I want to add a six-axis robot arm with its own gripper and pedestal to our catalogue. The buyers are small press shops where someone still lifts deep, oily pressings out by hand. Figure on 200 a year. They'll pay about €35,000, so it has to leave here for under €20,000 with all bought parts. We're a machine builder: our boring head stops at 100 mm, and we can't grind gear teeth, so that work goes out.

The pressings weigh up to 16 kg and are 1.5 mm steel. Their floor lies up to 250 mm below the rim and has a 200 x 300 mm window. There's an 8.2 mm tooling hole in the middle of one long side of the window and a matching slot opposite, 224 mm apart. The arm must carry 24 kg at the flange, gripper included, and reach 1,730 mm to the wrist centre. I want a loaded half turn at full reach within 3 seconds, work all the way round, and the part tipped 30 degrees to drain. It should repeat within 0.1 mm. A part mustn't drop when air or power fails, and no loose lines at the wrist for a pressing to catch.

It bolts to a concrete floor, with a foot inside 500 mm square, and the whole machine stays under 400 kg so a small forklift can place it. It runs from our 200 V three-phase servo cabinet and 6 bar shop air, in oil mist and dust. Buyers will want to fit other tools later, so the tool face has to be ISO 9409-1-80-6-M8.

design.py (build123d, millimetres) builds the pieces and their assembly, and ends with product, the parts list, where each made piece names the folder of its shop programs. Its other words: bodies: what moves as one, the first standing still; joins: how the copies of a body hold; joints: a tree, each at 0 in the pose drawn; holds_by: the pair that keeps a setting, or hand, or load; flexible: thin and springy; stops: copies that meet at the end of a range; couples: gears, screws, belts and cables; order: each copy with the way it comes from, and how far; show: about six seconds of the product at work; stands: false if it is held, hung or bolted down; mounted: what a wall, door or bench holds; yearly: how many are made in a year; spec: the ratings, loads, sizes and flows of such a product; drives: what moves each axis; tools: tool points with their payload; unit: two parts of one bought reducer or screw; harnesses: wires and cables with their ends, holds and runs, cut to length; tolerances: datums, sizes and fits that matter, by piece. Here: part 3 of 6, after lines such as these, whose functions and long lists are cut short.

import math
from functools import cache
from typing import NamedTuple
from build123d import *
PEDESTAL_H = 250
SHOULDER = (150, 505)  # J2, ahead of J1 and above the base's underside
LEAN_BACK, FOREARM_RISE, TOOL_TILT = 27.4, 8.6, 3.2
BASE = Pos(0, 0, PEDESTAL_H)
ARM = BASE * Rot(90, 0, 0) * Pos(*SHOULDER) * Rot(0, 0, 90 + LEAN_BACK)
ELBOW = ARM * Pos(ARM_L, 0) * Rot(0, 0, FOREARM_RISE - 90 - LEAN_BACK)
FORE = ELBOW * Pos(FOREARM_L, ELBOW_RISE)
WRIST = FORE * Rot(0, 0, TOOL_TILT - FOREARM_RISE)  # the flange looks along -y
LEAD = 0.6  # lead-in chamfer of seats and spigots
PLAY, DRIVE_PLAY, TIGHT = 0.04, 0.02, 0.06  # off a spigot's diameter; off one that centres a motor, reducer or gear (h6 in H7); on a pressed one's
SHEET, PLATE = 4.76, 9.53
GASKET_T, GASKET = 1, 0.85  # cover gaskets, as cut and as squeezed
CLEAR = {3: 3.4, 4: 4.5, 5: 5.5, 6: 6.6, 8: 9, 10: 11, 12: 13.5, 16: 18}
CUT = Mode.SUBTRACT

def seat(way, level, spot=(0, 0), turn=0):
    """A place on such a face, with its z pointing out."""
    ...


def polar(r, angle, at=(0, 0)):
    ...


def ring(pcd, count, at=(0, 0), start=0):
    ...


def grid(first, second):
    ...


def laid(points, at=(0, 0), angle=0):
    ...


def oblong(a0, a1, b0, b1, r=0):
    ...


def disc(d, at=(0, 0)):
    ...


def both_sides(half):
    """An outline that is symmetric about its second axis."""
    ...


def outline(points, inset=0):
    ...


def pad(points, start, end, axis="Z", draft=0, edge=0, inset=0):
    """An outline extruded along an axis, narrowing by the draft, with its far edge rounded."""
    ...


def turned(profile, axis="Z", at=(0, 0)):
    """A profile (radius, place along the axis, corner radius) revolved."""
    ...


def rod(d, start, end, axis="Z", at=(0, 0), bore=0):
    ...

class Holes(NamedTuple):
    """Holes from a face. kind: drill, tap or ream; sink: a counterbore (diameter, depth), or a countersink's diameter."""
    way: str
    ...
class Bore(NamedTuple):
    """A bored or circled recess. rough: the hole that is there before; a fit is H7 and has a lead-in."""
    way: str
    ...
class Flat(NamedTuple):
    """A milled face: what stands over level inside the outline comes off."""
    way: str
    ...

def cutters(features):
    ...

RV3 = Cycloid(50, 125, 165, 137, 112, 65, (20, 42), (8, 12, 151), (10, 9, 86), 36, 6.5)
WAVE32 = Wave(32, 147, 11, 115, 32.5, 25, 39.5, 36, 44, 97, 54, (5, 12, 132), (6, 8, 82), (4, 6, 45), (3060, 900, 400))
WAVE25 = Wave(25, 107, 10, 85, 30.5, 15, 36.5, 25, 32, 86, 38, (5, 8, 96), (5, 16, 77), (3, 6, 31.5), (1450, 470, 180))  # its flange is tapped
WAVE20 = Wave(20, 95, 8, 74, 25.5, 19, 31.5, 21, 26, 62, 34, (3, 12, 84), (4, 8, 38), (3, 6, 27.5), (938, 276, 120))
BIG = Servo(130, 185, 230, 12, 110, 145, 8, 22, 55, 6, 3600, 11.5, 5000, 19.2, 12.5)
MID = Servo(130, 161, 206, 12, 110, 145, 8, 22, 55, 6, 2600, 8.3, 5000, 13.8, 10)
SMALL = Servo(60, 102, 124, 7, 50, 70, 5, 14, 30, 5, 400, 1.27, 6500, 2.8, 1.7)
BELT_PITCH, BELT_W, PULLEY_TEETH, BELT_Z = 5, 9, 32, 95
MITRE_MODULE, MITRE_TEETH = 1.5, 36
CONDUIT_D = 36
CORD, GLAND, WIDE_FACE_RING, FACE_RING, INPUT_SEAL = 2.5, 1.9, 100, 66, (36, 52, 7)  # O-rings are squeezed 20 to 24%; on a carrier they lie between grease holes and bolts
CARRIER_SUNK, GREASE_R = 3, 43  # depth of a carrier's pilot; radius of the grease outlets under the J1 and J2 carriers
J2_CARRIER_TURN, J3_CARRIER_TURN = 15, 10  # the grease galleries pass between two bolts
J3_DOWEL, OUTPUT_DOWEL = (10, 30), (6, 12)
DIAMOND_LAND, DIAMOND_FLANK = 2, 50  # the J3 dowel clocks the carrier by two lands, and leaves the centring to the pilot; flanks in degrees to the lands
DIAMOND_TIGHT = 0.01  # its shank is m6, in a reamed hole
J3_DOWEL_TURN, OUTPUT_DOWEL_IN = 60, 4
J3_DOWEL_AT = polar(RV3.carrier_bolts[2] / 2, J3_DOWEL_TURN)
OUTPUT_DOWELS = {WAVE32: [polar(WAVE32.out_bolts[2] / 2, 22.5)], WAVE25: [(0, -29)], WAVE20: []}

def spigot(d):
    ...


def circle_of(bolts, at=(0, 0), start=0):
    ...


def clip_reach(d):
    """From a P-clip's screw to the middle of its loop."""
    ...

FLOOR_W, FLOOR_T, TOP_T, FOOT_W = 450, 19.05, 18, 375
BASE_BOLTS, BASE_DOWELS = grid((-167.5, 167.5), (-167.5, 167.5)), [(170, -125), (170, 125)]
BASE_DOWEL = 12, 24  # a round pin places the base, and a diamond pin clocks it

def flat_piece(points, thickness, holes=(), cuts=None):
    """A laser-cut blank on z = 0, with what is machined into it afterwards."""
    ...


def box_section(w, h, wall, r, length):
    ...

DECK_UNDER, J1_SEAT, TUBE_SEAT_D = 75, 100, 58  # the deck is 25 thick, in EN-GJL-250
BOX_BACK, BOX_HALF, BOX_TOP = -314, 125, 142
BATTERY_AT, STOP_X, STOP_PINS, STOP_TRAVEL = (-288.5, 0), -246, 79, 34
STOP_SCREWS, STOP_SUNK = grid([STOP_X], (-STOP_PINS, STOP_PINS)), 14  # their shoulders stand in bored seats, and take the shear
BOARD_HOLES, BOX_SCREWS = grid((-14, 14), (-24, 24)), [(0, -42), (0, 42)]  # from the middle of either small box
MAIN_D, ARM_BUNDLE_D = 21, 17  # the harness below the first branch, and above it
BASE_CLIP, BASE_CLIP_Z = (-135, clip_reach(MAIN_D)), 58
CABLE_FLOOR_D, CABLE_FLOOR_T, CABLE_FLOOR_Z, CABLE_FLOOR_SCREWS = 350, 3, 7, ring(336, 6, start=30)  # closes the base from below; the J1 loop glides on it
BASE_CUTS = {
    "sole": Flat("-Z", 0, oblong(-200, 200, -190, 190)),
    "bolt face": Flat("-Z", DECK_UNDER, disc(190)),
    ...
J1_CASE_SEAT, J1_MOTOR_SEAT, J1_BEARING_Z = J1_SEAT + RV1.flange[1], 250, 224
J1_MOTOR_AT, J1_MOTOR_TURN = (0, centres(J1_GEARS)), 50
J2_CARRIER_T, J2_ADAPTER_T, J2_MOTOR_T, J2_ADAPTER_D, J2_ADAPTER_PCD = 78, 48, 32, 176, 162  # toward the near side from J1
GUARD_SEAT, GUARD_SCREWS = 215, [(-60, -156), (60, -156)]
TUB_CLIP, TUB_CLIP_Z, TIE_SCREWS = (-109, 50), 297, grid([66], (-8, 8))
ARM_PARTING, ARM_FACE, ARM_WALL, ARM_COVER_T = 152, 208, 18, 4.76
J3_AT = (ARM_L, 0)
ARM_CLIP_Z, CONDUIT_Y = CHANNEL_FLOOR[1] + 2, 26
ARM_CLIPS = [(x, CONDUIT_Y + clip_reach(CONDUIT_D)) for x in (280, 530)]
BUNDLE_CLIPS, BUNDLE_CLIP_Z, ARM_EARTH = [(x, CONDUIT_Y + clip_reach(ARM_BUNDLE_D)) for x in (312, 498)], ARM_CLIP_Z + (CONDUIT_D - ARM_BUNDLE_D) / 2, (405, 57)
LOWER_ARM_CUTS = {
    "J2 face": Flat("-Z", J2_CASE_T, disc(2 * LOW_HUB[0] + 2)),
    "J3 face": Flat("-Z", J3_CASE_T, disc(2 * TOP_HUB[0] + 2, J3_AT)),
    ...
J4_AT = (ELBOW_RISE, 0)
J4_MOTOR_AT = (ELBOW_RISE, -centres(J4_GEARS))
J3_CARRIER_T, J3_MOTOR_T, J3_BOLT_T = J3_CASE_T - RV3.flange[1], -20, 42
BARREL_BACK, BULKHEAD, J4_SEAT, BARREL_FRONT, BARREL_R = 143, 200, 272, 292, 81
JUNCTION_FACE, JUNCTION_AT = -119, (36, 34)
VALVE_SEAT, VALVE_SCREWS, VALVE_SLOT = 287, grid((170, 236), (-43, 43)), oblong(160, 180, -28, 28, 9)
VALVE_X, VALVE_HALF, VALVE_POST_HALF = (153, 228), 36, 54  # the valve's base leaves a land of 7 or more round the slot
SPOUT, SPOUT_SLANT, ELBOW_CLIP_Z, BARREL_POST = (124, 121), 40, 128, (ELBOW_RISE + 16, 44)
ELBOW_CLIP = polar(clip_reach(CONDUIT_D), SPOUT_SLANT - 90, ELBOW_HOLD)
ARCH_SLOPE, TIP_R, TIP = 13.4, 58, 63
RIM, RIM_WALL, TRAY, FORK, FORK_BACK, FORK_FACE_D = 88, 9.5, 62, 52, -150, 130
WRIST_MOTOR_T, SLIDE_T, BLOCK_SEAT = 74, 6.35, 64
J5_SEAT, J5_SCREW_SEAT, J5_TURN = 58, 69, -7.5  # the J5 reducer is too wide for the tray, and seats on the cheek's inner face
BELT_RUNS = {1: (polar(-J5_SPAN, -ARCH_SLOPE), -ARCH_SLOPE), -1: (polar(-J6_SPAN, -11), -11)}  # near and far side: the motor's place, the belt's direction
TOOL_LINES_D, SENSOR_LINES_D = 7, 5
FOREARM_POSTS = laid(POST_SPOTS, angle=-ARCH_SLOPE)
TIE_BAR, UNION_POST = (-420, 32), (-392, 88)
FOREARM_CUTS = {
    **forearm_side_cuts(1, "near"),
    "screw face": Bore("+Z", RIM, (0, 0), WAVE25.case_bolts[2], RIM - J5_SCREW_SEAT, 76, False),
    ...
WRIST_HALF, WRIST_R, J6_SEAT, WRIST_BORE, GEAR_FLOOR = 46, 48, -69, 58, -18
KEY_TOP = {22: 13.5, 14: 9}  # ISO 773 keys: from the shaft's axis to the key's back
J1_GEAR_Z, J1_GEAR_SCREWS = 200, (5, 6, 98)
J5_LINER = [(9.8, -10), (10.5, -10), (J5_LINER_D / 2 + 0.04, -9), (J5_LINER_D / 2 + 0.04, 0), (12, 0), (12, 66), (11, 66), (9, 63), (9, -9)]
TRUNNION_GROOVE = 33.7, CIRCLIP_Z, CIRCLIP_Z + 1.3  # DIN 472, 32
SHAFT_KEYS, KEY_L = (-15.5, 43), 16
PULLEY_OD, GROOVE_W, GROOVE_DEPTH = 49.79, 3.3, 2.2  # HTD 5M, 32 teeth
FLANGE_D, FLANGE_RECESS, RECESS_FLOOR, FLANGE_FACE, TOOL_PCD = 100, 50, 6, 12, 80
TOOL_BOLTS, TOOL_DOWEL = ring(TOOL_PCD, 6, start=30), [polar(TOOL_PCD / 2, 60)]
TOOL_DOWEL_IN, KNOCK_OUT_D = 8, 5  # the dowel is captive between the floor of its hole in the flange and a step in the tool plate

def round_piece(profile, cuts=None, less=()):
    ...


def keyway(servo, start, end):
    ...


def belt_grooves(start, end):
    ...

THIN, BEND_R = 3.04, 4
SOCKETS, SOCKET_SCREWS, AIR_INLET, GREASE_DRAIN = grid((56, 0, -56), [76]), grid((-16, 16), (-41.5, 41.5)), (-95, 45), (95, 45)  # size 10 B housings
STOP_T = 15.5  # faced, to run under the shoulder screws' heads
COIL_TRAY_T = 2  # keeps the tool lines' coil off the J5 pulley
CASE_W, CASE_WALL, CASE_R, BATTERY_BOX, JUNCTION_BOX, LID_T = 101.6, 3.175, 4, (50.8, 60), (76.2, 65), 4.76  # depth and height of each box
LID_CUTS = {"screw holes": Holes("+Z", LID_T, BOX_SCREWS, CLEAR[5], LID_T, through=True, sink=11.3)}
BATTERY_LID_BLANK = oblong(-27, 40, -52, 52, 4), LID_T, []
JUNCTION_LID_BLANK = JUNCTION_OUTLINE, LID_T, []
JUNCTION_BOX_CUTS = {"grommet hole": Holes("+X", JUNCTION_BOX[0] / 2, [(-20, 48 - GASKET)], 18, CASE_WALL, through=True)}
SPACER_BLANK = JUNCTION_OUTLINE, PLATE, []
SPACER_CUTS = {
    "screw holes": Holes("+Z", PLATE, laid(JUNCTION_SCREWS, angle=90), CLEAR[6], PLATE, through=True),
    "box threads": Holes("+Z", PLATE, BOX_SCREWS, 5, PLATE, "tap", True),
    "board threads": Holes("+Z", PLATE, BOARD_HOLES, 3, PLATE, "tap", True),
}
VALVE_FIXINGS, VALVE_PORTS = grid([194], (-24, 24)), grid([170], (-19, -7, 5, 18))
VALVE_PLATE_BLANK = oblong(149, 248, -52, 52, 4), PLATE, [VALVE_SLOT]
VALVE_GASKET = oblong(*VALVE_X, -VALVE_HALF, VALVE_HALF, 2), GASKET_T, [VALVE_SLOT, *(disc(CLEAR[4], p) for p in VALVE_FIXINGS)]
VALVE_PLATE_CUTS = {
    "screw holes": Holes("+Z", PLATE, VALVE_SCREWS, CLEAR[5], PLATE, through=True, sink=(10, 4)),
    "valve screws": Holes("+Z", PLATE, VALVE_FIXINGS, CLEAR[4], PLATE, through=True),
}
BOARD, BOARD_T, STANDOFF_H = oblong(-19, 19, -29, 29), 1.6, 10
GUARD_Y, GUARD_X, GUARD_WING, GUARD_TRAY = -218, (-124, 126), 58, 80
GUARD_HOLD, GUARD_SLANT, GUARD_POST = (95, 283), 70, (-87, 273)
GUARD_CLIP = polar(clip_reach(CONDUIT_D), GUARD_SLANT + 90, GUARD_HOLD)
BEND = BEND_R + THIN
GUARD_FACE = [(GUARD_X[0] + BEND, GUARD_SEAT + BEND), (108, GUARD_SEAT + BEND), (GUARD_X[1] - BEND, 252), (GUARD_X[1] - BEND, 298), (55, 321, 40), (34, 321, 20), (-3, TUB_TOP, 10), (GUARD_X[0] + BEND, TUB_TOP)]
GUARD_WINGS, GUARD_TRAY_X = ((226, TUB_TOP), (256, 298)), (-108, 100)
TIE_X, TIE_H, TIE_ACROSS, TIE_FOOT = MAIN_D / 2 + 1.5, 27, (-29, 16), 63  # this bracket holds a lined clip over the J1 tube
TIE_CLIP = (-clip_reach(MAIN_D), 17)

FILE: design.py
def make_battery_box():
    return box_section(BATTERY_BOX[0], CASE_W, CASE_WALL, CASE_R, BATTERY_BOX[1])


def make_battery_lid():
    return flat_piece(*BATTERY_LID_BLANK, LID_CUTS)


def make_junction_box():
    with BuildPart() as box:
        add(box_section(JUNCTION_BOX[0], CASE_W, CASE_WALL, CASE_R, JUNCTION_BOX[1]))
        add(cutters(JUNCTION_BOX_CUTS), mode=CUT)
    return box.part


def make_junction_lid():
    return flat_piece(*JUNCTION_LID_BLANK, LID_CUTS)


def make_junction_spacer():
    return flat_piece(*SPACER_BLANK, SPACER_CUTS)


def make_valve_plate():
    return flat_piece(*VALVE_PLATE_BLANK, VALVE_PLATE_CUTS)


def make_battery_board():
    return flat_piece(BOARD, BOARD_T, [disc(3.2, p) for p in BOARD_HOLES + grid([0], (-8.5, 8.5))])  # two take the pegs of the holder for a 17 x 34 cell


def make_tool_board():
    return flat_piece(BOARD, BOARD_T, [disc(3.2, p) for p in BOARD_HOLES])


def bent_leg(corner, along, out, length):
    """The section of a bend and its leg: corner is the outer corner, along points back into the face, out along the leg."""
    section = [(BEND, 0, 0), (0, 0, BEND), (0, length, 0), (THIN, length, 0), (THIN, THIN, BEND_R), (BEND, THIN, 0)]
    return [(corner[0] + a * along[0] + b * out[0], corner[1] + a * along[1] + b * out[1], r) for a, b, r in section]


def make_cable_guard():
    with BuildPart() as guard:
        add(pad(GUARD_FACE, GUARD_Y, GUARD_Y + THIN, "Y"))
        for x, inward, span in zip(GUARD_X, (1, -1), GUARD_WINGS):
            add(pad(bent_leg((x, GUARD_Y), (inward, 0), (0, 1), GUARD_WING), *span))
        add(pad(bent_leg((GUARD_Y, GUARD_SEAT), (0, 1), (1, 0), GUARD_TRAY), *GUARD_TRAY_X, "X"))
        add([rod(CLEAR[5], GUARD_Y, GUARD_Y + THIN, "Y", spot) for spot in (GUARD_CLIP, GUARD_POST)], mode=CUT)
        add([rod(CLEAR[6], GUARD_SEAT, GUARD_SEAT + THIN, at=spot) for spot in GUARD_SCREWS], mode=CUT)
    return guard.part


def make_tie_bracket():
    with BuildPart() as bracket:
        add(pad(oblong(*TIE_ACROSS, BEND, TIE_H), TIE_X, TIE_X + THIN, "X"))
        add(pad(bent_leg((TIE_X, 0), (0, 1), (1, 0), TIE_FOOT), *TIE_ACROSS, "Y"))
        add(rod(CLEAR[5], TIE_X, TIE_X + THIN, "X", TIE_CLIP), mode=CUT)
        add([rod(CLEAR[5], 0, THIN, at=spot) for spot in TIE_SCREWS], mode=CUT)
    return bracket.part


# ---------------------------------------------------------------- gripper: x and y as the wrist's, depths along z
# It dips into a deep pressing, turns its soles under the edges of a window 200 wide in the floor, and clamps them on the pads.
# As it lifts, a pilot pin on each sole enters a tooling hole beside the window. The pins take all that acts in the sheet's plane (395 N when J1 stops
# at its peak: 33 MPa on a 1.5 mm sheet), the soles take the weight of 18 kg, and four pairs of rubber pads resist 27 N m of tipping.
# The sensors see the pressing's walls, and the buffers keep these off the frame. Check valves keep the jaws shut if the air fails
TOOL_FACE = J6_SEAT - WAVE20.out_z - FLANGE_FACE
TOOL_PLATE_T, RISER_OUT, DECK_Y, SIDE_X, SIDE_HALF, SIDE_TOP, SOLE_Y = 12, 57, -221, 51, 72, -200, -490
RISER_TOP, SIDE_OUT = TOOL_FACE - TOOL_PLATE_T, SIDE_X + PLATE
RISER_SCREWS = grid((-32, 0, 32), (PLATE / 2 - RISER_OUT, RISER_OUT - PLATE / 2))
H_PLATES, H_SCREWS, DECK_SCREWS = (-253, -395), (-18, 18), (-40, -14, 14, 40)
GUIDES, GUIDE_SCREWS, GUIDE_H, GUIDE_SLOT = (-257, -397), grid([0], (-11.5, 11.5)), 16, 10.1
CYLINDER_X, BRACKET_Y, ROD_END, STROKE, JAW_GAP = 34, -341, -280.5, 15, 13  # the jaw lands before its cylinder does
BRACKET_SCREWS, CYLINDER_SCREWS = (-17, 17), grid([CYLINDER_X], (-8, 8))
BIG_BUFFERS, SMALL_BUFFERS, SENSOR_AT = grid([-285], (-46, 46)), grid([-365], (-42, 42)), (-450, 57)
SOLE_T, GUSSET_T, GUSSET_Z, FOOT_HALF, PAD_X, PAD_H, PAD_Z = 6.35, 4.76, 31, 44, 108, 20, (-32, 32)
HEEL_TOP, HEEL_SCREWS = -449, grid((-457, -476), (-18, 18))  # the heel, welded to sole and gussets, lies flat on the side plate
JAW_PAD_X, JAW_PAD_H = 105, 4
PILOT_X, PILOT_D, PILOT_PROUD = 112, 8, 6.5  # between the pads, for a hole and a slot of 8.2; the sheet turns in between pin and open jaw
DISTRIBUTOR_SCREWS, GRIPPER_CLIP = grid((-27, 27), [-36]), (-360, -56)
RISER_CLIP, RISER_SPARES = (16, -207), grid((-26, 26), [-202])  # two screws in each riser's lower bar take a user's clips
TOOL_PLATE, TOOL_PLATE_HOLE = oblong(-43, 43, -RISER_OUT - 2, RISER_OUT + 2, 4), disc(40)
TOOL_PLATE_CUTS = {
    "pilot": Bore("-Z", 0, (0, 0), FLANGE_RECESS, 6, 40),
    "flange bolts": Holes("-Z", 0, TOOL_BOLTS, CLEAR[8], TOOL_PLATE_T, through=True),
    "dowel hole": Holes("-Z", 0, TOOL_DOWEL, 8, TOOL_DOWEL_IN + 0.5, "ream"),
    "knock-out hole": Holes("-Z", 0, TOOL_DOWEL, KNOCK_OUT_D, TOOL_PLATE_T, through=True),
    "riser screws": Holes("-Z", 0, RISER_SCREWS, CLEAR[4], TOOL_PLATE_T, through=True, sink=(8, 4.5)),
}
RISER_BLANK = both_sides([(42, RISER_TOP, 0), (50.5, -190, 20), (50.5, DECK_Y, 0)]), PLATE, [both_sides([(18, -130, 6), (25, -194, 6)])]
RISER_CUTS = {name: Holes(way, y, grid((-32, 0, 32), [PLATE / 2]), 4, 13, "tap") for name, way, y in (("top threads", "+Y", RISER_TOP), ("foot threads", "-Y", DECK_Y))}
RISER_CUTS["clip threads"] = Holes("+Z", PLATE, [RISER_CLIP, *RISER_SPARES], 5, PLATE, "tap", True)
DECK_BLANK = oblong(-SIDE_X, SIDE_X, -61, 61), PLATE, [oblong(-33, 33, -23, 42, 10)]
DECK_CUTS = {
    "riser screws": Holes("+Z", PLATE, RISER_SCREWS, CLEAR[4], PLATE, through=True),
    "distributor threads": Holes("+Z", PLATE, DISTRIBUTOR_SCREWS, 4, PLATE, "tap", True),
    **{f"{way} edge threads": Holes(way, x, grid(DECK_SCREWS, [PLATE / 2]), 4, 12, "tap") for way, x in (("+X", SIDE_X), ("-X", -SIDE_X))},
}
H_BLANK = both_sides([(31, 12, 4), (31, 27, 2), (SIDE_X, 27, 0), (SIDE_X, -27, 0), (31, -27, 2), (31, -12, 4)]), PLATE, []
H_CUTS = {f"{way} edge threads": Holes(way, x, grid(H_SCREWS, [PLATE / 2]), 4, 12, "tap") for way, x in (("+X", SIDE_X), ("-X", -SIDE_X))}
SIDE_BLANK = (oblong(SOLE_Y, SIDE_TOP, -SIDE_HALF - 2, SIDE_HALF + 2, 6), PLATE,
              [oblong(ROD_END - STROKE - 3, ROD_END + 12, -6, 6, 2), *(oblong(y0, y1, z - 17, z + 17, 10) for z in (-42, 42) for y0, y1 in ((-350, -304), (-430, -380), (-266, -238)))])
SIDE_CUTS = {
    "frame screws": Holes("+Z", PLATE, [*grid([y + d for y in H_PLATES for d in H_SCREWS], (PLATE / 2 - SIDE_HALF, SIDE_HALF - PLATE / 2)), *grid([DECK_Y - PLATE / 2], DECK_SCREWS)], CLEAR[4], PLATE, through=True),
    "bracket screws": Holes("+Z", PLATE, grid([BRACKET_Y - PLATE / 2], BRACKET_SCREWS), CLEAR[4], PLATE, through=True),
    "guide threads": Holes("+Z", PLATE, [p for y in GUIDES for p in laid(GUIDE_SCREWS, (y, 0))], 4, PLATE, "tap", True),
    "buffer threads": Holes("+Z", PLATE, BIG_BUFFERS + SMALL_BUFFERS, 6, PLATE, "tap", True),
    "clip thread": Holes("+Z", PLATE, [GRIPPER_CLIP], 5, PLATE, "tap", True),
    "sensor thread": Holes("+Z", PLATE, [SENSOR_AT], 18, PLATE, "tap", True, pitch=1),
    "heel threads": Holes("+Z", PLATE, HEEL_SCREWS, 6, PLATE, "tap", True),
}
FINGER_Y = SOLE_Y + PAD_H + JAW_GAP + JAW_PAD_H
JAW_BACK, JAW_FRONT = SIDE_OUT + 0.3, SIDE_OUT + GUIDE_SLOT - 0.3
JAW_BLANK = [(JAW_BACK, FINGER_Y - 3, 1), (JAW_PAD_X - 8, FINGER_Y - 3, 1), (JAW_PAD_X - 8, -445, 1), (88, -443, 6), (JAW_FRONT, -443, 3), (JAW_FRONT, -213, 3), (98, -213, 4), (108, -206, 2), (108, -197, 3), (88, -190, 6),
             (JAW_FRONT, -190, 3), (JAW_FRONT, -178, 3), (JAW_BACK, -178, 3), (JAW_BACK, ROD_END + 9, 1), (27, ROD_END + 9, 1), (27, ROD_END, 1), (JAW_BACK, ROD_END, 1)], PLATE, []
JAW_CUTS = {"rod screw": Holes("+Y", ROD_END + 9, [(CYLINDER_X, PLATE / 2)], CLEAR[4], 9, through=True)}
GUIDE = oblong(-11, 11, -18, 18)
GUIDE_CUTS = {
    "slot": Flat("-Z", GUIDE_SLOT, oblong(-18, 18, -GUIDE_SLOT / 2, GUIDE_SLOT / 2), GUIDE_SLOT),
    "screw holes": Holes("-Z", 0, GUIDE_SCREWS, CLEAR[4], GUIDE_H, through=True),
}
BRACKET_BLANK = [(17, -24, 5), (SIDE_X, -24, 0), (SIDE_X, 24, 0), (17, 24, 5)], PLATE, []
BRACKET_CUTS = {
    "cylinder screws": Holes("+Z", PLATE, CYLINDER_SCREWS, CLEAR[4], PLATE, through=True),
    "edge threads": Holes("+X", SIDE_X, grid(BRACKET_SCREWS, [PLATE / 2]), 4, 12, "tap"),
}
SOLE_BLANK = oblong(48, 122, -FOOT_HALF, FOOT_HALF, 5), SOLE_T, []
SOLE_CUTS = {"pad and pin threads": Holes("+Z", SOLE_T, [*grid([PAD_X], PAD_Z), (PILOT_X, 0)], 6, SOLE_T, "tap", True)}
HEEL_BLANK = [(y, z, r) for z, y, r in both_sides([(FOOT_HALF - 1, SOLE_Y, 0), (FOOT_HALF - 1, HEEL_TOP, 3), (7, HEEL_TOP, 3), (7, -473, 3)])], SOLE_T, [disc(CLEAR[6], p) for p in HEEL_SCREWS]
GUSSET_BLANK = [(SIDE_OUT + SOLE_T, SOLE_Y), (95, SOLE_Y), (95, SOLE_Y + 4), (71, HEEL_TOP - 2), (SIDE_OUT + SOLE_T, HEEL_TOP - 2)], GUSSET_T, []
JAW_BAR_BLANK = [(x, z, r) for z, x, r in both_sides([(40, JAW_PAD_X - 8, 3), (40, JAW_PAD_X + 7, 3), (7, JAW_PAD_X + 7, 1), (4, PILOT_X - 5, 3)])], SOLE_T, []  # notched for the pin
JAW_BAR_CUTS = {"pad threads": Holes("+Z", SOLE_T, grid([JAW_PAD_X], PAD_Z), 6, SOLE_T, "tap", True)}


def make_tool_plate():
    return flat_piece(TOOL_PLATE, TOOL_PLATE_T, [TOOL_PLATE_HOLE], TOOL_PLATE_CUTS)


def make_riser():
    return flat_piece(*RISER_BLANK, RISER_CUTS)


def make_deck():
    return flat_piece(*DECK_BLANK, DECK_CUTS)


def make_h_plate():
    return flat_piece(*H_BLANK, H_CUTS)


def make_side_plate():
    return flat_piece(*SIDE_BLANK, SIDE_CUTS)


def make_jaw():
    return flat_piece(*JAW_BLANK, JAW_CUTS)


def make_jaw_guide():
    return flat_piece(GUIDE, GUIDE_H, cuts=GUIDE_CUTS)


def make_cylinder_bracket():
    return flat_piece(*BRACKET_BLANK, BRACKET_CUTS)


def make_sole():
    return flat_piece(*SOLE_BLANK, SOLE_CUTS)


def make_heel():
    return flat_piece(*HEEL_BLANK)


def make_jaw_bar():
    return flat_piece(*JAW_BAR_BLANK, JAW_BAR_CUTS)


def make_gusset():
    return flat_piece(*GUSSET_BLANK)


# ---------------------------------------------------------------- bought: reducers and motors
CARRIER_THREAD = 23


def seal_groove(u):
    """Bore and height of the O-ring on a cycloidal reducer's pilot."""
    return u.pilot - 4, u.flange[1] + 8


def make_cycloid_case(u):
    inner, (bore, z) = u.carrier / 2, seal_groove(u)
    profile = [(inner + 0.5, 4), (u.pilot / 2, 4), (u.pilot / 2, u.flange[0]), (u.od / 2, u.flange[0]), (u.od / 2, u.flange[1]), (spigot(u.pilot) / 2, u.flange[1]),
               (spigot(u.pilot) / 2, u.length - 1), (u.pilot / 2 - 1, u.length), (inner + 3, u.length), (inner + 3, 0.2 * u.length), (inner + 0.5, 0.2 * u.length)]
    bolts = Holes("+Z", u.flange[1], circle_of(u.case_bolts), CLEAR[u.case_bolts[0]], u.flange[1] - u.flange[0], through=True)
    return round_piece(profile, {"bolts": bolts}, [rod(u.pilot + 1, z - 1.7, z + 1.7, bore=bore)])

def make_cycloid_carrier(u):
    r, hole, step = spigot(u.carrier) / 2, u.shaft / 2 + 1, 0.2 * u.length
    with BuildPart() as carrier:
        add(turned([(hole, 0), (r - LEAD, 0), (r, LEAD), (r, step - 0.05), (r - 6, step - 0.05), (r - 6, 0.42 * u.length), (hole, 0.42 * u.length)]))
        add([rod(u.carrier_bolts[0], 0, CARRIER_THREAD, at=p) for p in circle_of(u.carrier_bolts)], mode=CUT)
        add([rod(10, 0, u.length, at=p) for p in ring(2 * hole + 14, 3, start=60)], mode=CUT)  # grease passes along the crankshafts
        if u is RV3:
            add(rod(J3_DOWEL[0] + 0.02, 0, J3_DOWEL[1] / 2 + 1, at=J3_DOWEL_AT), mode=CUT)
    return carrier.part


def make_cycloid_bearing(u):
    return make_ring(u.carrier - 11.95, u.carrier + 6, 0.22 * u.length)


def make_cycloid_disc(u):
    reach, room = (u.carrier + u.shaft) / 4, (u.carrier - u.shaft) / 2
    holes = [disc(u.shaft + 1), *(disc(room * (0.45, 0.62)[k % 2], p) for k, p in enumerate(ring(2 * reach, 6)))]
    return flat_piece(disc(u.carrier + 6), 0.2 * u.length, holes)


def make_j1_input():
    top = J1_GEAR_Z - J1_SEAT
    with BuildPart() as sleeve:
        add(turned([(31, 20), (35, 20), (35, top - 12), (56, top - 12), (56, top), (spigot(70) / 2, top), (spigot(70) / 2, top + 3), (31, top + 3)]))
        add([rod(5, top - 12, top, at=p) for p in circle_of(J1_GEAR_SCREWS)], mode=CUT)
    return sleeve.part


INPUT_SCREW_Z = 26


def make_input_gear(reach):
    """The input gear of a solid cycloidal reducer, measured from the motor's face."""
    with BuildPart() as gear:
        add(turned([(11, 12), (18, 12), (18, reach - 14), (10, reach - 12), (10, reach), (0, reach), (0, BIG.shaft_l), (11, BIG.shaft_l)]))
        add([keyway(BIG, 12, BIG.shaft_l), rod(5, 0, 19, "X", (0, INPUT_SCREW_Z))], mode=CUT)
    return gear.part


def make_wave_housing(u):
    r, top = spigot(u.body) / 2, u.out_z - 4
    boss = [(r, u.flange), (r, top - 0.8), (r - 0.8, top), (u.out_d / 2 + 0.45, top)] if top > u.flange + 1 else [(u.out_d / 2 + 0.45, u.flange)]
    profile = [(u.shaft / 2 + 0.45, -u.depth), (r - 0.8, -u.depth), (r, 0.8 - u.depth), (r, 0), (u.od / 2, 0), (u.od / 2, u.flange), *boss, (u.out_d / 2 + 0.45, 2), (u.shaft / 2 + 0.45, 2)]
    hole = u.case_bolts[0] if u is WAVE25 else CLEAR[u.case_bolts[0]]
    return round_piece(profile, {"bolts": Holes("+Z", u.flange, circle_of(u.case_bolts), hole, u.flange, through=True)})


def make_wave_output(u):
    r = (u.out_d - PLAY) / 2
    with BuildPart() as output:
        add(turned([(u.shaft / 2 + 0.45, 2.3), (r, 2.3), (r, u.out_z - 0.5), (r - 0.5, u.out_z), (u.shaft / 2 + 0.45, u.out_z)]))
        add([rod(u.out_bolts[0], u.out_z - 9, u.out_z, at=p) for p in circle_of(u.out_bolts)], mode=CUT)
        for spot in OUTPUT_DOWELS[u]:
            add(rod(OUTPUT_DOWEL[0] + 0.02, u.out_z - OUTPUT_DOWEL_IN - 1, u.out_z, at=spot), mode=CUT)
    return output.part


def make_wave_input(u):
    r = spigot(u.in_d) / 2
    with BuildPart() as shaft:
        add(turned([(u.bore / 2, -u.in_z), (r, -u.in_z), (r, -u.depth - 0.4), (u.shaft / 2, -u.depth - 0.4), (u.shaft / 2, u.out_z - 1), (u.bore / 2, u.out_z - 1)]))
        add([rod(u.in_bolts[0], -u.in_z, -u.depth - 0.5, at=p) for p in circle_of(u.in_bolts)], mode=CUT)
    return shaft.part


def servo_sockets(s):
    """The mouths of the power and the encoder socket, each with its z pointing out."""
    if s.frame < 100:
        return Pos(s.frame / 2 + 6, -9, 14 - s.body), Pos(s.frame / 2 + 6, 9, 14 - s.body)
    return Pos(s.frame / 2 + 15, 0, 60 - s.body), seat("+X", s.frame / 2 - 4, (0, -s.body - 13))


@cache
def make_servo_case(s):
    half, cap, notch = s.frame / 2, 0.33 * s.frame, s.pcd / 2 - HEADS[s.bolt][0] / 2 - 1
    with BuildPart() as case:
        with BuildSketch():
            Rectangle(s.frame, s.frame)
            Circle(s.pcd / 2 + s.bolt + 1, mode=Mode.INTERSECT)
            with Locations(*ring(s.pcd, 4, start=45)):
                Circle(CLEAR[s.bolt] / 2, mode=CUT)
        extrude(amount=-s.body)
        corner = notch / math.sqrt(2) - 0.29 * s.bolt
        add([pad(laid(oblong(corner, s.frame, corner, s.frame, s.bolt), angle=a), -s.flange, -s.body) for a in (0, 90, 180, 270)], mode=CUT)
        add(turned([(0, 0), (spigot(s.pilot) / 2, 0), (spigot(s.pilot) / 2, s.flange / 2 - 1), (s.pilot / 2 - LEAD, s.flange / 2 - 0.4), (0, s.flange / 2 - 0.4)]))
        middle = -(s.body + s.length) / 2
        add(turned([(0, -s.body), (cap + 3, -s.body), (cap + 3, middle), (cap - 2, middle), (cap - 4, -s.length, 2), (0, -s.length)]))
        if s.frame < 100:
            add(pad(oblong(half - 1, half + 12, -18, 18, 2), 14 - s.body, -s.body))
        else:
            add(pad(oblong(half - 1, half + 28, -20, 20, 5), 60 - s.body, 30 - s.body, edge=2))
            add(pad(oblong(-12, 12, 37 - s.body, 53 - s.body, 2), half + 28, half + 26.5, "X"), mode=CUT)  # sunk lid of the socket's box
            add(pad(oblong(0, half - 4, -22, 22, 4), -s.body, middle - 2, edge=2))
            add([pad(disc(16, p), -s.body, middle + 2) for p in ring(2 * cap + 6, 4, start=45)])
        add([rod(0.84 * s.frame, -s.flange - 2, s.flange - s.body), rod(2 * cap - 14, -s.body, 3 - s.length), rod(s.shaft + 1, -s.body, s.flange)], mode=CUT)
        add([rod(2 * s.shaft, z, z + s.flange - 2) for z in servo_bearings(s)], mode=CUT)
    return case.part


def servo_bearings(s):
    return -s.flange - 2, 2 - s.body


def make_servo_bearing(s):
    return make_ring(s.shaft + PLAY, 2 * s.shaft, s.flange - 2)


def make_servo_stator(s):
    r = 0.42 * s.frame
    with BuildPart() as stator:
        add(rod(2 * r, -0.24 * s.body, -0.58 * s.body, bore=1.14 * r))
        add(turned(oblong(0.62 * r, 0.92 * r, -0.66 * s.body, -0.16 * s.body, 0.1 * r)))
    return stator.part


def make_servo_brake(s):
    return round_piece(oblong(s.shaft / 2 + 0.5, 0.38 * s.frame, s.flange - s.body, -0.7 * s.body))


def make_servo_encoder(s):
    return round_piece(oblong(4.5, 0.33 * s.frame - 8, 8 - s.length, -s.body))


def make_servo_rotor(s):
    r, drum = s.shaft / 2 - 0.005, 0.23 * s.frame
    with BuildPart() as rotor:
        add(turned([(0, 9 - s.length), (4, 9 - s.length), (4, 1 - s.body), (r, 1 - s.body), (r, -0.58 * s.body), (drum, -0.58 * s.body), (drum, -0.24 * s.body), (r, -0.24 * s.body),
                    (r, s.shaft_l - LEAD), (r - LEAD, s.shaft_l), (0, s.shaft_l)]))
        add(pad(oblong(0.01 - s.key / 2, s.key / 2 - 0.01, 0.2 * s.shaft_l, s.shaft_l - 2, 2), 0, KEY_TOP[s.shaft], "X"))
    return rotor.part


# ---------------------------------------------------------------- bought: transmission parts and bearings
PULLEY_HUB, PULLEY_MIDDLE, MITRE_BACK, MITRE_SCREW_Z = 8, 15, 40, 34


def make_ring(bore, od, width):
    return round_piece(oblong(bore / 2, od / 2, 0, width))


def make_bearing_ring(bore, od, width, inner):
    """The row of balls is drawn as a ridge on the inner ring, simplified. That ring is pressed on first; the outer one slides into its H7 seat."""
    r = (bore + od) / 4 + (-0.05 if inner else 0.05)
    race = [(r, 0), (r, width / 2 - 2), (r + 2, width / 2), (r, width / 2 + 2), (r, width)]
    back = bore / 2 if inner else (od - 0.01) / 2
    return round_piece([*race, (back, width), (back, 0)][::1 if inner else -1])


def make_pulley(flanged):
    """Each belt has one pulley without flanges, over which it slips on."""
    r = PULLEY_OD / 2
    rim = [(27.5, PULLEY_HUB), (27.5, 9.5), (r, 9.5), (r, 20.5), (27.5, 20.5), (27.5, 22)] if flanged else [(r, PULLEY_HUB), (r, 22)]
    with BuildPart() as pulley:
        add(turned([(7, 0), (14, 0), (14, PULLEY_HUB), *rim, (7, 22)]))
        add([*(belt_grooves(9.5, 20.5) if flanged else belt_grooves(PULLEY_HUB, 22)), keyway(SMALL, 0, 22), rod(4, 0, 15, "X", (0, PULLEY_HUB / 2))], mode=CUT)
    return pulley.part


def make_belt(span):
    """HTD 5M belt from a pulley at the origin to one at x = span."""
    r = PULLEY_TEETH * BELT_PITCH / (2 * math.pi)
    half = span + math.pi * r

    def on_loop(s, h):
        s %= 2 * half
        run = s % half
        x, y = (run, r + h) if run < span else polar(r + h, 90 - math.degrees((run - span) / r), (span, 0))
        return (x, y) if s < half else (span - x, -y)

    tooth = [(-1.55, -0.5), (-0.9, -2.3), (0.9, -2.3), (1.55, -0.5)]
    teeth = Wire.make_polygon([on_loop(k * BELT_PITCH + u, h) for k in range(round(2 * half / BELT_PITCH)) for u, h in tooth])
    with BuildPart() as belt:
        extrude(Face(outline(oblong(-r, span + r, -r, r, r), -1.17).outer_wire(), [teeth]), BELT_W / 2, both=True)
    return belt.part


def make_mitre_gear(hollow):
    """The cone's apex is the origin. The spiral teeth are drawn straight"""
    r, toe = MITRE_MODULE * MITRE_TEETH / 2, 0.77
    flank = [(1.55, -2.2), (1.06, 0), (0.45, MITRE_MODULE)]
    heel = [Vector(r + h / math.sqrt(2), w, r - h / math.sqrt(2)) for w, h in flank + [(-w, h) for w, h in flank[::-1]]]
    root = r - 1.35, r + 1.35
    cone = [(toe * root[0], toe * root[1]), root, (21, 33)]
    with BuildPart() as gear:
        if hollow:
            add(turned([(17.5, 24), *cone, (21, MITRE_BACK), (17, MITRE_BACK), (17, -J6_SEAT - WAVE20.in_z), (10.5, -J6_SEAT - WAVE20.in_z), (10.5, 30), (17.5, 30)]))
            add([rod(CLEAR[3], 29, MITRE_BACK, at=p) for p in circle_of(WAVE20.in_bolts)], mode=CUT)
        else:
            add(turned([(7, 24), (17.5, 24), *cone[:2], (23.5, 30.5), (14, 30.5), (14, MITRE_BACK), (7, MITRE_BACK)]))
            add([keyway(SMALL, 20, MITRE_BACK), rod(4, 0, 15, "X", (0, MITRE_SCREW_Z))], mode=CUT)
        tooth = Solid.make_loft([Wire.make_polygon(heel), Wire.make_polygon([p * toe for p in heel])], ruled=True)
        add([tooth.moved(Rot(0, 0, (k + 0.5 * hollow) * 360 / MITRE_TEETH)) for k in range(MITRE_TEETH)])
    return gear.part


def make_key():
    return flat_piece(oblong(-2.5, 2.5, -KEY_L / 2, KEY_L / 2, 2.5), 5)


def make_circlip():
    with BuildPart() as clip:
        add(rod(TRUNNION_GROOVE[0], 0, 1.2, bore=28))
        add(pad(oblong(0, 20, -3, 3), 0, 2), mode=CUT)
    return clip.part


def make_o_ring(bore):
    with BuildPart() as seal:
        Torus((bore + CORD) / 2, CORD / 2)
    return seal.part


def make_lip_seal(shaft, od, width):
    """The lip looks down, at the grease."""
    r, case = shaft / 2, od / 2
    return round_piece([(r - 0.1, 2), (r + 1.5, 0.5), (r + 2.5, width - 2), (case - 2, width - 2), (case - 2, 0), (case + 0.1, 0), (case + 0.1, width), (r + 1, width)])


# ---------------------------------------------------------------- bought: fasteners, fittings, valve and gripper units
HEADS = {3: (5.5, 2.5), 4: (7, 3), 5: (8.5, 4), 6: (10, 5), 8: (13, 6), 10: (16, 8), 12: (18, 10), 16: (24, 14)}  # ISO 4762: head, key


def socketed(profile, key, top, depth):
    with BuildPart() as screw:
        add(turned(profile))
        with BuildSketch(Plane.XY.offset(top)):
            RegularPolygon(key / 2, 6, major_radius=False)
        extrude(amount=-depth, mode=CUT)
    return screw.part


def shank(m, length):
    return [(0, -length), (0.4 * m, -length), (m / 2, 0.1 * m - length)]


def hexagon(across, start, end):
    return pad(ring(across / math.cos(math.radians(30)), 6), start, end)


@cache
def make_screw(name):
    standard, size = name.split(" M")
    m, length = map(int, size.split("x"))
    head, key = HEADS[m]
    if standard == "ISO4026":
        return socketed([*shank(m, length), (m / 2, 0), (0, 0)], m / 2, 0, m / 2)
    if standard == "ISO10642":
        return socketed([*shank(m, length), (m / 2, -0.62 * m), (1.12 * m, 0), (0, 0)], 0.625 * m, 0, 0.45 * m)
    if standard == "ISO7380":
        return socketed([*shank(m, length), (m / 2, 0), (0.95 * m, 0), (0.95 * m, 0.55 * m, 0.5 * m), (0, 0.55 * m)], 0.6 * m, 0.55 * m, 0.4 * m)
    if standard == "ISO4017":
        with BuildPart() as bolt:
            add([turned([*shank(m, length), (m / 2, 0), (0, 0)]), hexagon(head, 0, 0.7 * m)])
        return bolt.part
    return socketed([*shank(m, length), (m / 2, 0), (head / 2, 0), (head / 2, 0.9 * m), (head / 2 - 0.1 * m, m), (0, m)], key, m, 0.55 * m)


def make_nut(m, across, height):
    with BuildPart() as nut:
        add(hexagon(across, 0, height))
        add(rod(m, 0, height), mode=CUT)
    return nut.part


def make_lock_nut():
    with BuildPart() as nut:
        add([make_nut(5, 8, 4.7), turned([(2.5, 4.7), (3.75, 4.7), (3.2, 6.2), (2.5, 6.2)])])
    return nut.part


def make_standoff(m, height, stud):
    with BuildPart() as post:
        add(hexagon(5.5 if m == 3 else 8, 0, height))
        add(rod(m, height - 2.4 * m, height), mode=CUT)
        if stud:
            add(rod(m, -stud, 0))
        else:
            add(rod(m, 0, 2.4 * m), mode=CUT)
    return post.part


def make_dowel(d, length):
    return round_piece([(0, 0), (d / 2 - LEAD, 0), (d / 2, 2 * LEAD), (d / 2, length - 2 * LEAD), (d / 2 - LEAD, length), (0, length)])


def make_diamond_pin(d, length, play=0):
    """A dowel whose upper half is relieved to two lands, which look along y."""
    land, slope = math.sqrt((d - play) ** 2 - DIAMOND_LAND ** 2) / 2, math.tan(math.radians(DIAMOND_FLANK))
    tip = land + slope * DIAMOND_LAND / 2
    with BuildPart() as pin:
        add(make_dowel(d + DIAMOND_TIGHT, length))
        add(rod(2 * d, length / 2, length, bore=d - play), mode=CUT)
        with BuildSketch(Plane.XY.offset(length / 2)):
            Circle(d)
            Polygon((tip / slope, 0), (0, tip), (-tip / slope, 0), (0, -tip), mode=CUT)
        extrude(amount=length / 2, mode=CUT)
        add(rod(2 * d, length / 2, length / 2 + 1, bore=d - LEAD), mode=CUT)  # grinding relief between shank and head
    return pin.part


def make_shoulder_screw():
    head = STOP_SUNK + STOP_T + 0.5
    return socketed([*shank(10, 16), (5, 0), (5.99, 0), (5.99, head), (9, head), (9, head + 9, 0.8), (0, head + 9)], 6, head + 9, 5)


def make_screw_plug():
    return socketed([*shank(10, 8), (5, 0), (7, 0), (7, 3, 0.6), (0, 3)], 5, 3, 5)


def make_pipe_plug():
    return socketed([*shank(10, 8), (5, 0), (0, 0)], 5, 0, 4)


def make_stopper(hole):
    return round_piece([(0, 0), (hole / 2 - 0.5, 0), (hole / 2 + 0.15, 2), (hole / 2 + 0.15, 10), (0, 10)])


GROMMET_BEND, GROMMET_TURN = 14, 35
GROMMET_MOUTH = (GROMMET_BEND, 0, 5 + GROMMET_BEND)


def make_wrist_grommet():
    """Leads the tool lines out of the J5 liner sideways, so that the wrist winds their spiral."""
    with BuildPart() as grommet:
        add(make_stopper(2 * J5_LINER[-1][0]))
        for d, mode in ((12, Mode.ADD), (TOOL_LINES_D, CUT)):
            with BuildSketch(Plane.XY.offset(5)):
                Circle(d / 2)
            revolve(axis=Axis((GROMMET_BEND, 0, 5), (0, 1, 0)), revolution_arc=90, mode=mode)
            add([rod(d, 0, 5), rod(d, GROMMET_BEND, GROMMET_BEND + 3, "X", GROMMET_MOUTH[1:])], mode=mode)
    return grommet.part


DRAIN_MOUTH = seat("+X", 24, (0, 13))


def make_drain_elbow():
    with BuildPart() as fitting:
        add([rod(10, -7, 0), hexagon(14, 0, 5), rod(13, 5, 20), rod(12.6, 0, DRAIN_MOUTH.position.X, "X", (0, 13))])
        add([rod(6, -7, 16.5), rod(5.6, 0, DRAIN_MOUTH.position.X, "X", (0, 13))], mode=CUT)
    return fitting.part


def make_grease_drain():
    with BuildPart() as fitting:
        add([hexagon(19, 0, 10), rod(16, -12, 0), rod(13, -18, -12)])
        add([rod(6, -18, 0), rod(10, 0, 10)], mode=CUT)
    return fitting.part


def make_eye_bolt():
    with BuildPart() as eye:
        add(turned([*shank(10, 17), (5, 0), (12.5, 0), (12.5, 4), (8, 8), (0, 8)]))
        add(turned(disc(10, (17.5, 0)), "Y", (0, 23)))
    return eye.part


def make_p_clip(d):
    """The screw stands at the origin; the loop's axis runs along x."""
    half, middle = 8 if d > 20 else 6, (-clip_reach(d), d / 2 + 1.5)
    with BuildPart() as clip:
        add([rod(d + 2.6, -half, half, "X", middle), pad([(-half, middle[0]), (half, middle[0]), (half, 6, 5), (-half, 6, 5)], 0, 1.4)])
        add([rod(d, -half, half, "X", middle), rod(CLEAR[5], 0, 2)], mode=CUT)
    return clip.part


def make_grommet(hole, wall, bore):
    r = hole / 2
    return round_piece([(bore / 2, -wall - 2), (r + 2, -wall - 2, 1), (r + 2, -wall), (r, -wall), (r, 0), (r + 2, 0), (r + 2, 2, 1), (bore / 2, 2)])


def make_port_plug(hole, bore):
    return round_piece([(bore / 2, -9), (hole / 2 - 1, -9), (hole / 2 + 0.2, -7), (hole / 2 + 0.2, 0), (hole / 2 + 3.5, 0), (hole / 2 + 3.5, 2.5, 1.5), (bore / 2, 2.5)])


def make_base_socket():
    with BuildPart() as socket:
        add([pad(oblong(-21.5, 21.5, -46.5, 46.5, 4), 0, 4), pad(oblong(-21, 21, -36, 36, 5), 4, 19, edge=1), pad(oblong(-17, 17, -32, 32, 2), 0, -18)])
        add([rod(6, -26, 26, "X", (y, 12)) for y in (-22, 22)])  # pins for the hood's latch
        add([pad(oblong(-18, 18, -33, 33, 3), 8, 19), *(rod(CLEAR[4], 0, 4, at=p) for p in SOCKET_SCREWS)], mode=CUT)
        add(pad(oblong(-14, 14, -27, 27, 1), 8, 17))
    return socket.part


def make_air_inlet():
    with BuildPart() as fitting:
        add([hexagon(19, 0, 7), rod(15, 7, 17), rod(16, -12, 0), rod(13, -18, -12)])
        add(rod(4, -18, 17), mode=CUT)
    return fitting.part


VALVE_Y = VALVE_SEAT + PLATE + 2 * GASKET


def make_valve_block():
    with BuildPart() as valve:
        add(pad(VALVE_GASKET[0], VALVE_Y, 349, "Y", edge=1.5))
        add(rod(5, -VALVE_HALF, 3 - VALVE_HALF, at=(207, 310)), mode=CUT)  # sunk throttle screw
        add([pad(oblong(x0, x1, 348, 372, 3), -24, 24) for x0, x1 in ((154, 163), (164, 193), (195, 231))])
        add([rod(16, 142, 154, "X", (342, 0)), rod(11, 144, 154, "X", (307, 0)), rod(4, 371, 388, "Y", (229, 0))])  # silencers and manual override
        add([rod(4, VALVE_Y, VALVE_Y + 9, "Y", p) for p in VALVE_FIXINGS], mode=CUT)
    return valve.part


def make_valve_regulator():
    with BuildPart() as regulator:
        add(pad([(228, 306, 1), (255, 306, 4), (255, 356, 5), (231.5, 356, 1), (231.5, 347, 0), (228, 347, 0)], -18, 18))
        add([rod(14, 355, 368, "Y", (240, 0)), rod(6, 368, 390, "Y", (240, 0)), rod(12, 299, 307, "Y", (241, 0))])
    return regulator.part


def make_valve_latch():
    return flat_piece([(184, VALVE_Y + 1, 1), (209, VALVE_Y + 1, 1), (208, 346, 3), (188, 346, 3)], 3, [oblong(193, 203, 318, 339, 2)])


CYLINDER_L, CYLINDER_PORTS, AIRWAY, PISTON = 45, (12, 37), 2.5, (29, 35)


def make_cylinder():
    with BuildPart() as body:
        add(turned([(0, 0), (16, 0, 1), (16, 13), (15, 13), (15, 32), (16, 32), (16, CYLINDER_L, 3.5), (4.05, CYLINDER_L),
                    (4.05, PISTON[1]), (12.5, PISTON[1]), (12.5, PISTON[0] - STROKE), (0, PISTON[0] - STROKE)]))
        add([rod(8, 14, 26, "Y", (0, z)) for z in CYLINDER_PORTS])
        add([rod(2, *CYLINDER_PORTS, at=(0, 7)), *(rod(AIRWAY, 5, 26, "Y", (0, z)) for z in CYLINDER_PORTS)], mode=CUT)
        add([rod(4, 0, 9, at=(0, p[1])) for p in CYLINDER_SCREWS], mode=CUT)
    return body.part


def make_cylinder_rod():
    top = ROD_END - BRACKET_Y
    return round_piece([(0, PISTON[0]), (12.45, PISTON[0]), (12.45, PISTON[1]), (4, PISTON[1]), (4, top), (2, top), (2, top - 9), (0, top - 9)])


def make_buffer(d, height, crown):
    return round_piece([*shank(6, 6), (3, 0), (d / 2, 0), (d / 2, height, crown), (0, height)])


def make_pilot_pin():
    tip = PAD_H + PILOT_PROUD
    with BuildPart() as pin:
        add([turned([*shank(6, 6), (3, 0), (PILOT_D / 2, 0), (PILOT_D / 2, tip - 3.5), (1.5, tip, 1), (0, tip)]), hexagon(12, 0, PAD_H - 3)])
    return pin.part


def make_sensor():
    return round_piece([(0, -48), (7, -48), (8, -40), (9, -39), (9, 7), (8.2, 7), (8.2, 9), (0, 9)])


UNION_HALF, UNION_H, UNION_WAYS = 12, 10, {"A": 9, "B": -9}


def make_hose_union():
    with BuildPart() as union:
        add(flat_piece(oblong(-9, 9, -14, 14, 2), UNION_H, [disc(CLEAR[5])]))
        for d, mode in ((7.5, Mode.ADD), (AIRWAY, CUT)):
            add([rod(d, -UNION_HALF, UNION_HALF, "X", (y, UNION_H / 2)) for y in UNION_WAYS.values()], mode=mode)
    return union.part


DISTRIBUTOR_H = 17
DISTRIBUTOR_PORTS = {(side, row): (14 * side, DISTRIBUTOR_SCREWS[0][1] + 9 * row - 4.5) for side in (-1, 0, 1) for row in (0, 1)}


def make_distributor():
    y = DISTRIBUTOR_SCREWS[0][1]
    with BuildPart() as block:
        add(flat_piece(oblong(-33, 33, y - 10, y + 10, 3), DISTRIBUTOR_H, [disc(CLEAR[4], p) for p in DISTRIBUTOR_SCREWS]))
        add([rod(7.5, DISTRIBUTOR_H, DISTRIBUTOR_H + 3, at=p) for p in DISTRIBUTOR_PORTS.values()])
        add([rod(AIRWAY, DISTRIBUTOR_H / 2, DISTRIBUTOR_H + 3, at=p) for p in DISTRIBUTOR_PORTS.values()], mode=CUT)
        add([rod(4, -17, 17, "X", (DISTRIBUTOR_PORTS[0, row][1], DISTRIBUTOR_H / 2)) for row in (0, 1)], mode=CUT)
    return block.part


# ---------------------------------------------------------------- where each copy stands
FLIP = Rot(180, 0, 0)
J1_UNIT = BASE * Pos(0, 0, J1_SEAT)
J2_FIXED, J2_UNIT = BASE * seat("-Y", -J2_CARRIER_T, SHOULDER, J2_CARRIER_TURN), ARM * Pos(0, 0, J2_CARRIER_T)
J3_FIXED, J3_UNIT = ELBOW * seat("+Z", J3_CARRIER_T, turn=J3_CARRIER_TURN), ARM * Pos(*J3_AT, J3_CARRIER_T)
J4_UNIT = ELBOW * seat("+X", J4_SEAT, J4_AT, 15)
J4_INPUT = ELBOW * seat("+X", J4_SEAT, J4_AT)
J4_WHEEL = J4_INPUT * Pos(0, 0, -WAVE32.in_z) * FLIP
J5_UNIT, J5_OUT = FORE * seat("-Z", J5_SEAT, turn=-J5_TURN), WRIST * seat("-Z", J5_SEAT)
J5_WHEEL = FORE * seat("+Z", J5_SEAT + WAVE25.in_z, turn=BELT_RUNS[1][1])
J6_UNIT, J6_OUT = WRIST * seat("-Y", J6_SEAT, turn=15), WRIST * seat("-Y", J6_SEAT)
FLANGE = J6_OUT * Pos(0, 0, WAVE20.out_z)
TRUNNION_AT = WRIST * seat("-Z", -WRIST_HALF)
SHAFT_TURN = BELT_RUNS[-1][1] - TOOL_TILT + FOREARM_RISE  # the bevel shaft's teeth follow its belt
SHAFT_APEX = WRIST * Rot(0, 0, SHAFT_TURN) * FLIP
SHAFT_AT, J6_APEX = SHAFT_APEX * Pos(0, 0, WRIST_HALF), WRIST * seat("-Y", 0, turn=SHAFT_TURN)
RUNS = [FORE * Pos(*BELT_RUNS[side][0]) * Rot(0, 0, BELT_RUNS[side][1]) * Rot(90 - 90 * side, 0, 0) for side in (1, -1)]
MOTORS = {
    1: ("2.6 kW", MID, "turret", BASE * Pos(*J1_MOTOR_AT, J1_MOTOR_SEAT) * Rot(0, 0, J1_MOTOR_TURN) * FLIP),
    2: ("3.6 kW", BIG, "turret", BASE * seat("-Y", -J2_MOTOR_T, SHOULDER, 180)),
    3: ("2.6 kW", MID, "elbow", ELBOW * seat("+Z", J3_MOTOR_T, turn=180)),
    4: ("400 W", SMALL, "elbow", ELBOW * seat("+X", BULKHEAD, J4_MOTOR_AT)),
    5: ("400 W", SMALL, "forearm", RUNS[0] * seat("+Z", WRIST_MOTOR_T, turn=180)),
    6: ("400 W", SMALL, "forearm", RUNS[1] * seat("+Z", WRIST_MOTOR_T, turn=180)),
}
ROTORS = {n: motor[3] for n, motor in MOTORS.items()} | {1: MOTORS[1][3] * Rot(0, 0, J1_MOTOR_TURN), 4: MOTORS[4][3] * Rot(0, 0, 90)}
J1_PINION_AT, J4_PINION_AT = ROTORS[1] * Pos(0, 0, 52) * FLIP, ROTORS[4] * Pos(0, 0, 33.5) * FLIP
PULLEYS = {body: at * Pos(0, 0, BELT_Z - PULLEY_MIDDLE - z) for body, at, z in (("J5 rotor", ROTORS[5], WRIST_MOTOR_T), ("J6 rotor", ROTORS[6], WRIST_MOTOR_T), ("bevel shaft", SHAFT_APEX, 0))}
PLATE_BACK = BOX_BACK - GASKET - SHEET
BACK_PLATE = BASE * seat("+X", PLATE_BACK)
*BASE_SOCKETS, INLET_AT, DRAIN_AT = (BASE * seat("-X", PLATE_BACK, at) for at in (*SOCKETS, AIR_INLET, GREASE_DRAIN))
DRAIN_ELBOW = BASE * seat("-Z", DECK_UNDER, (-GREASE_R, 0), 180)
SQUEEZED = Pos(0, 0, (GASKET - GASKET_T) / 2)
SPOUT_AT = ELBOW * Pos(*SPOUT) * Rot(0, 0, SPOUT_SLANT)
BATTERY = BASE * Pos(*BATTERY_AT, BOX_TOP)
SPACER = ELBOW * seat("-X", JUNCTION_FACE, JUNCTION_AT, 90)
JUNCTION = SPACER * Pos(0, 0, PLATE)
BATTERY_CASE, JUNCTION_CASE = (frame * Pos(0, 0, GASKET) for frame in (BATTERY, JUNCTION))  # the boxes stand on gaskets
VALVE_PLATE = ELBOW * seat("+Y", VALVE_SEAT + GASKET)
ARM_COVER_AT = ARM * Pos(0, 0, ARM_FACE - ARM_COVER_T)
GUARD_POST_H, FOREARM_POST_H = 70, 45
GUARD_POST_AT = BASE * seat("+Y", GUARD_Y + THIN, GUARD_POST)
COIL_TRAY_Z = TRAY + FOREARM_POST_H
TIE_BRACKET, UNION = BASE * Pos(0, 0, J1_MOTOR_SEAT), FORE * seat("+Z", COIL_TRAY_Z, UNION_POST)
BOLTED_CLIPS = ("J1 tie", "shoulder")  # on sheet, with a nut
CLIPS = {  # diameter, body, place
    "base": (MAIN_D, "base", BASE * seat("-Z", BASE_CLIP_Z, BASE_CLIP, 180)),
    "J1 tie": (MAIN_D, "turret", TIE_BRACKET * seat("-X", TIE_X, TIE_CLIP, 90)),
    "tub": (CONDUIT_D, "turret", BASE * seat("+Z", TUB_CLIP_Z, TUB_CLIP)),
    "guard": (ARM_BUNDLE_D, "turret", GUARD_POST_AT * seat("+Z", GUARD_POST_H, turn=180)),
    "shoulder": (CONDUIT_D, "turret", BASE * seat("+Y", GUARD_Y + THIN, GUARD_CLIP, 180 - GUARD_SLANT)),
    "arm low": (CONDUIT_D, "lower arm", ARM * seat("+Z", ARM_CLIP_Z, ARM_CLIPS[0])),
    "bundle low": (ARM_BUNDLE_D, "lower arm", ARM * seat("+Z", BUNDLE_CLIP_Z, BUNDLE_CLIPS[0])),
    "bundle high": (ARM_BUNDLE_D, "lower arm", ARM * seat("+Z", BUNDLE_CLIP_Z, BUNDLE_CLIPS[1])),
    "arm high": (CONDUIT_D, "lower arm", ARM * seat("+Z", ARM_CLIP_Z, ARM_CLIPS[1])),
    "elbow": (CONDUIT_D, "elbow", ELBOW * seat("+Z", ELBOW_CLIP_Z, ELBOW_CLIP, SPOUT_SLANT + 180)),
    "cheek rear": (TOOL_LINES_D, "forearm", FORE * seat("+Z", COIL_TRAY_Z, FOREARM_POSTS[0], -ARCH_SLOPE)),
    "cheek front": (TOOL_LINES_D, "forearm", FORE * seat("+Z", COIL_TRAY_Z + COIL_TRAY_T, FOREARM_POSTS[1], -ARCH_SLOPE)),
    "riser": (TOOL_LINES_D, "tool", WRIST * seat("-Z", RISER_OUT - PLATE, RISER_CLIP)),
    "gripper": (SENSOR_LINES_D, "tool", WRIST * seat("-X", SIDE_X, GRIPPER_CLIP)),
}
TOOL_PLATE_AT, DECK_AT = WRIST * seat("-Y", TOOL_FACE), WRIST * seat("-Y", DECK_Y)
HALVES = [WRIST, WRIST * Rot(0, 180, 0)]  # the gripper's front and rear half
JAWS = ["front jaw", "rear jaw"]


def on(frame, way, level, spots):
    return [frame * seat(way, level, spot) for spot in spots]


def at_holes(frame, holes, lift=0):
    return [frame * place for place in holes.places(lift)]


def twice(*places):
    return [half * place for half in HALVES for place in places]


EARTHS = {body: at_holes(frame, cuts["earth thread"])[0] for body, frame, cuts in (("base", BASE, BASE_CUTS), ("lower arm", ARM, LOWER_ARM_CUTS), ("forearm", FORE, FOREARM_CUTS))}  # the other links are earthed by their motors
PLACES = [  # piece, body, places
    ("Floor plate", "base", [Pos()]),
    ("Column", "base", [Pos(0, 0, FLOOR_T)]),
    ("Top plate", "base", [Pos(0, 0, PEDESTAL_H - TOP_T)]),
    ("Base dowel", "base", [BASE * seat("+Z", -BASE_DOWEL[1] / 2, BASE_DOWELS[0])]),
    ("Base diamond pin", "base", [BASE * seat("+Z", -BASE_DOWEL[1] / 2, BASE_DOWELS[1], 90)]),  # pressed in with its lands square to the line between the two pins
    ("Base", "base", [BASE]),
    ("J1 tube", "base", [BASE]),
    ("Cable floor", "base", [BASE * Pos(0, 0, CABLE_FLOOR_Z - CABLE_FLOOR_T)]),
    *(("Earth lock washer", body, [place]) for body, place in EARTHS.items()),
    ("Connector plate", "base", [BACK_PLATE]),
    ("Power socket", "base", BASE_SOCKETS[:1]),
    ("Upper power socket", "base", BASE_SOCKETS[1:2]),
    ("Signal socket", "base", BASE_SOCKETS[2:]),
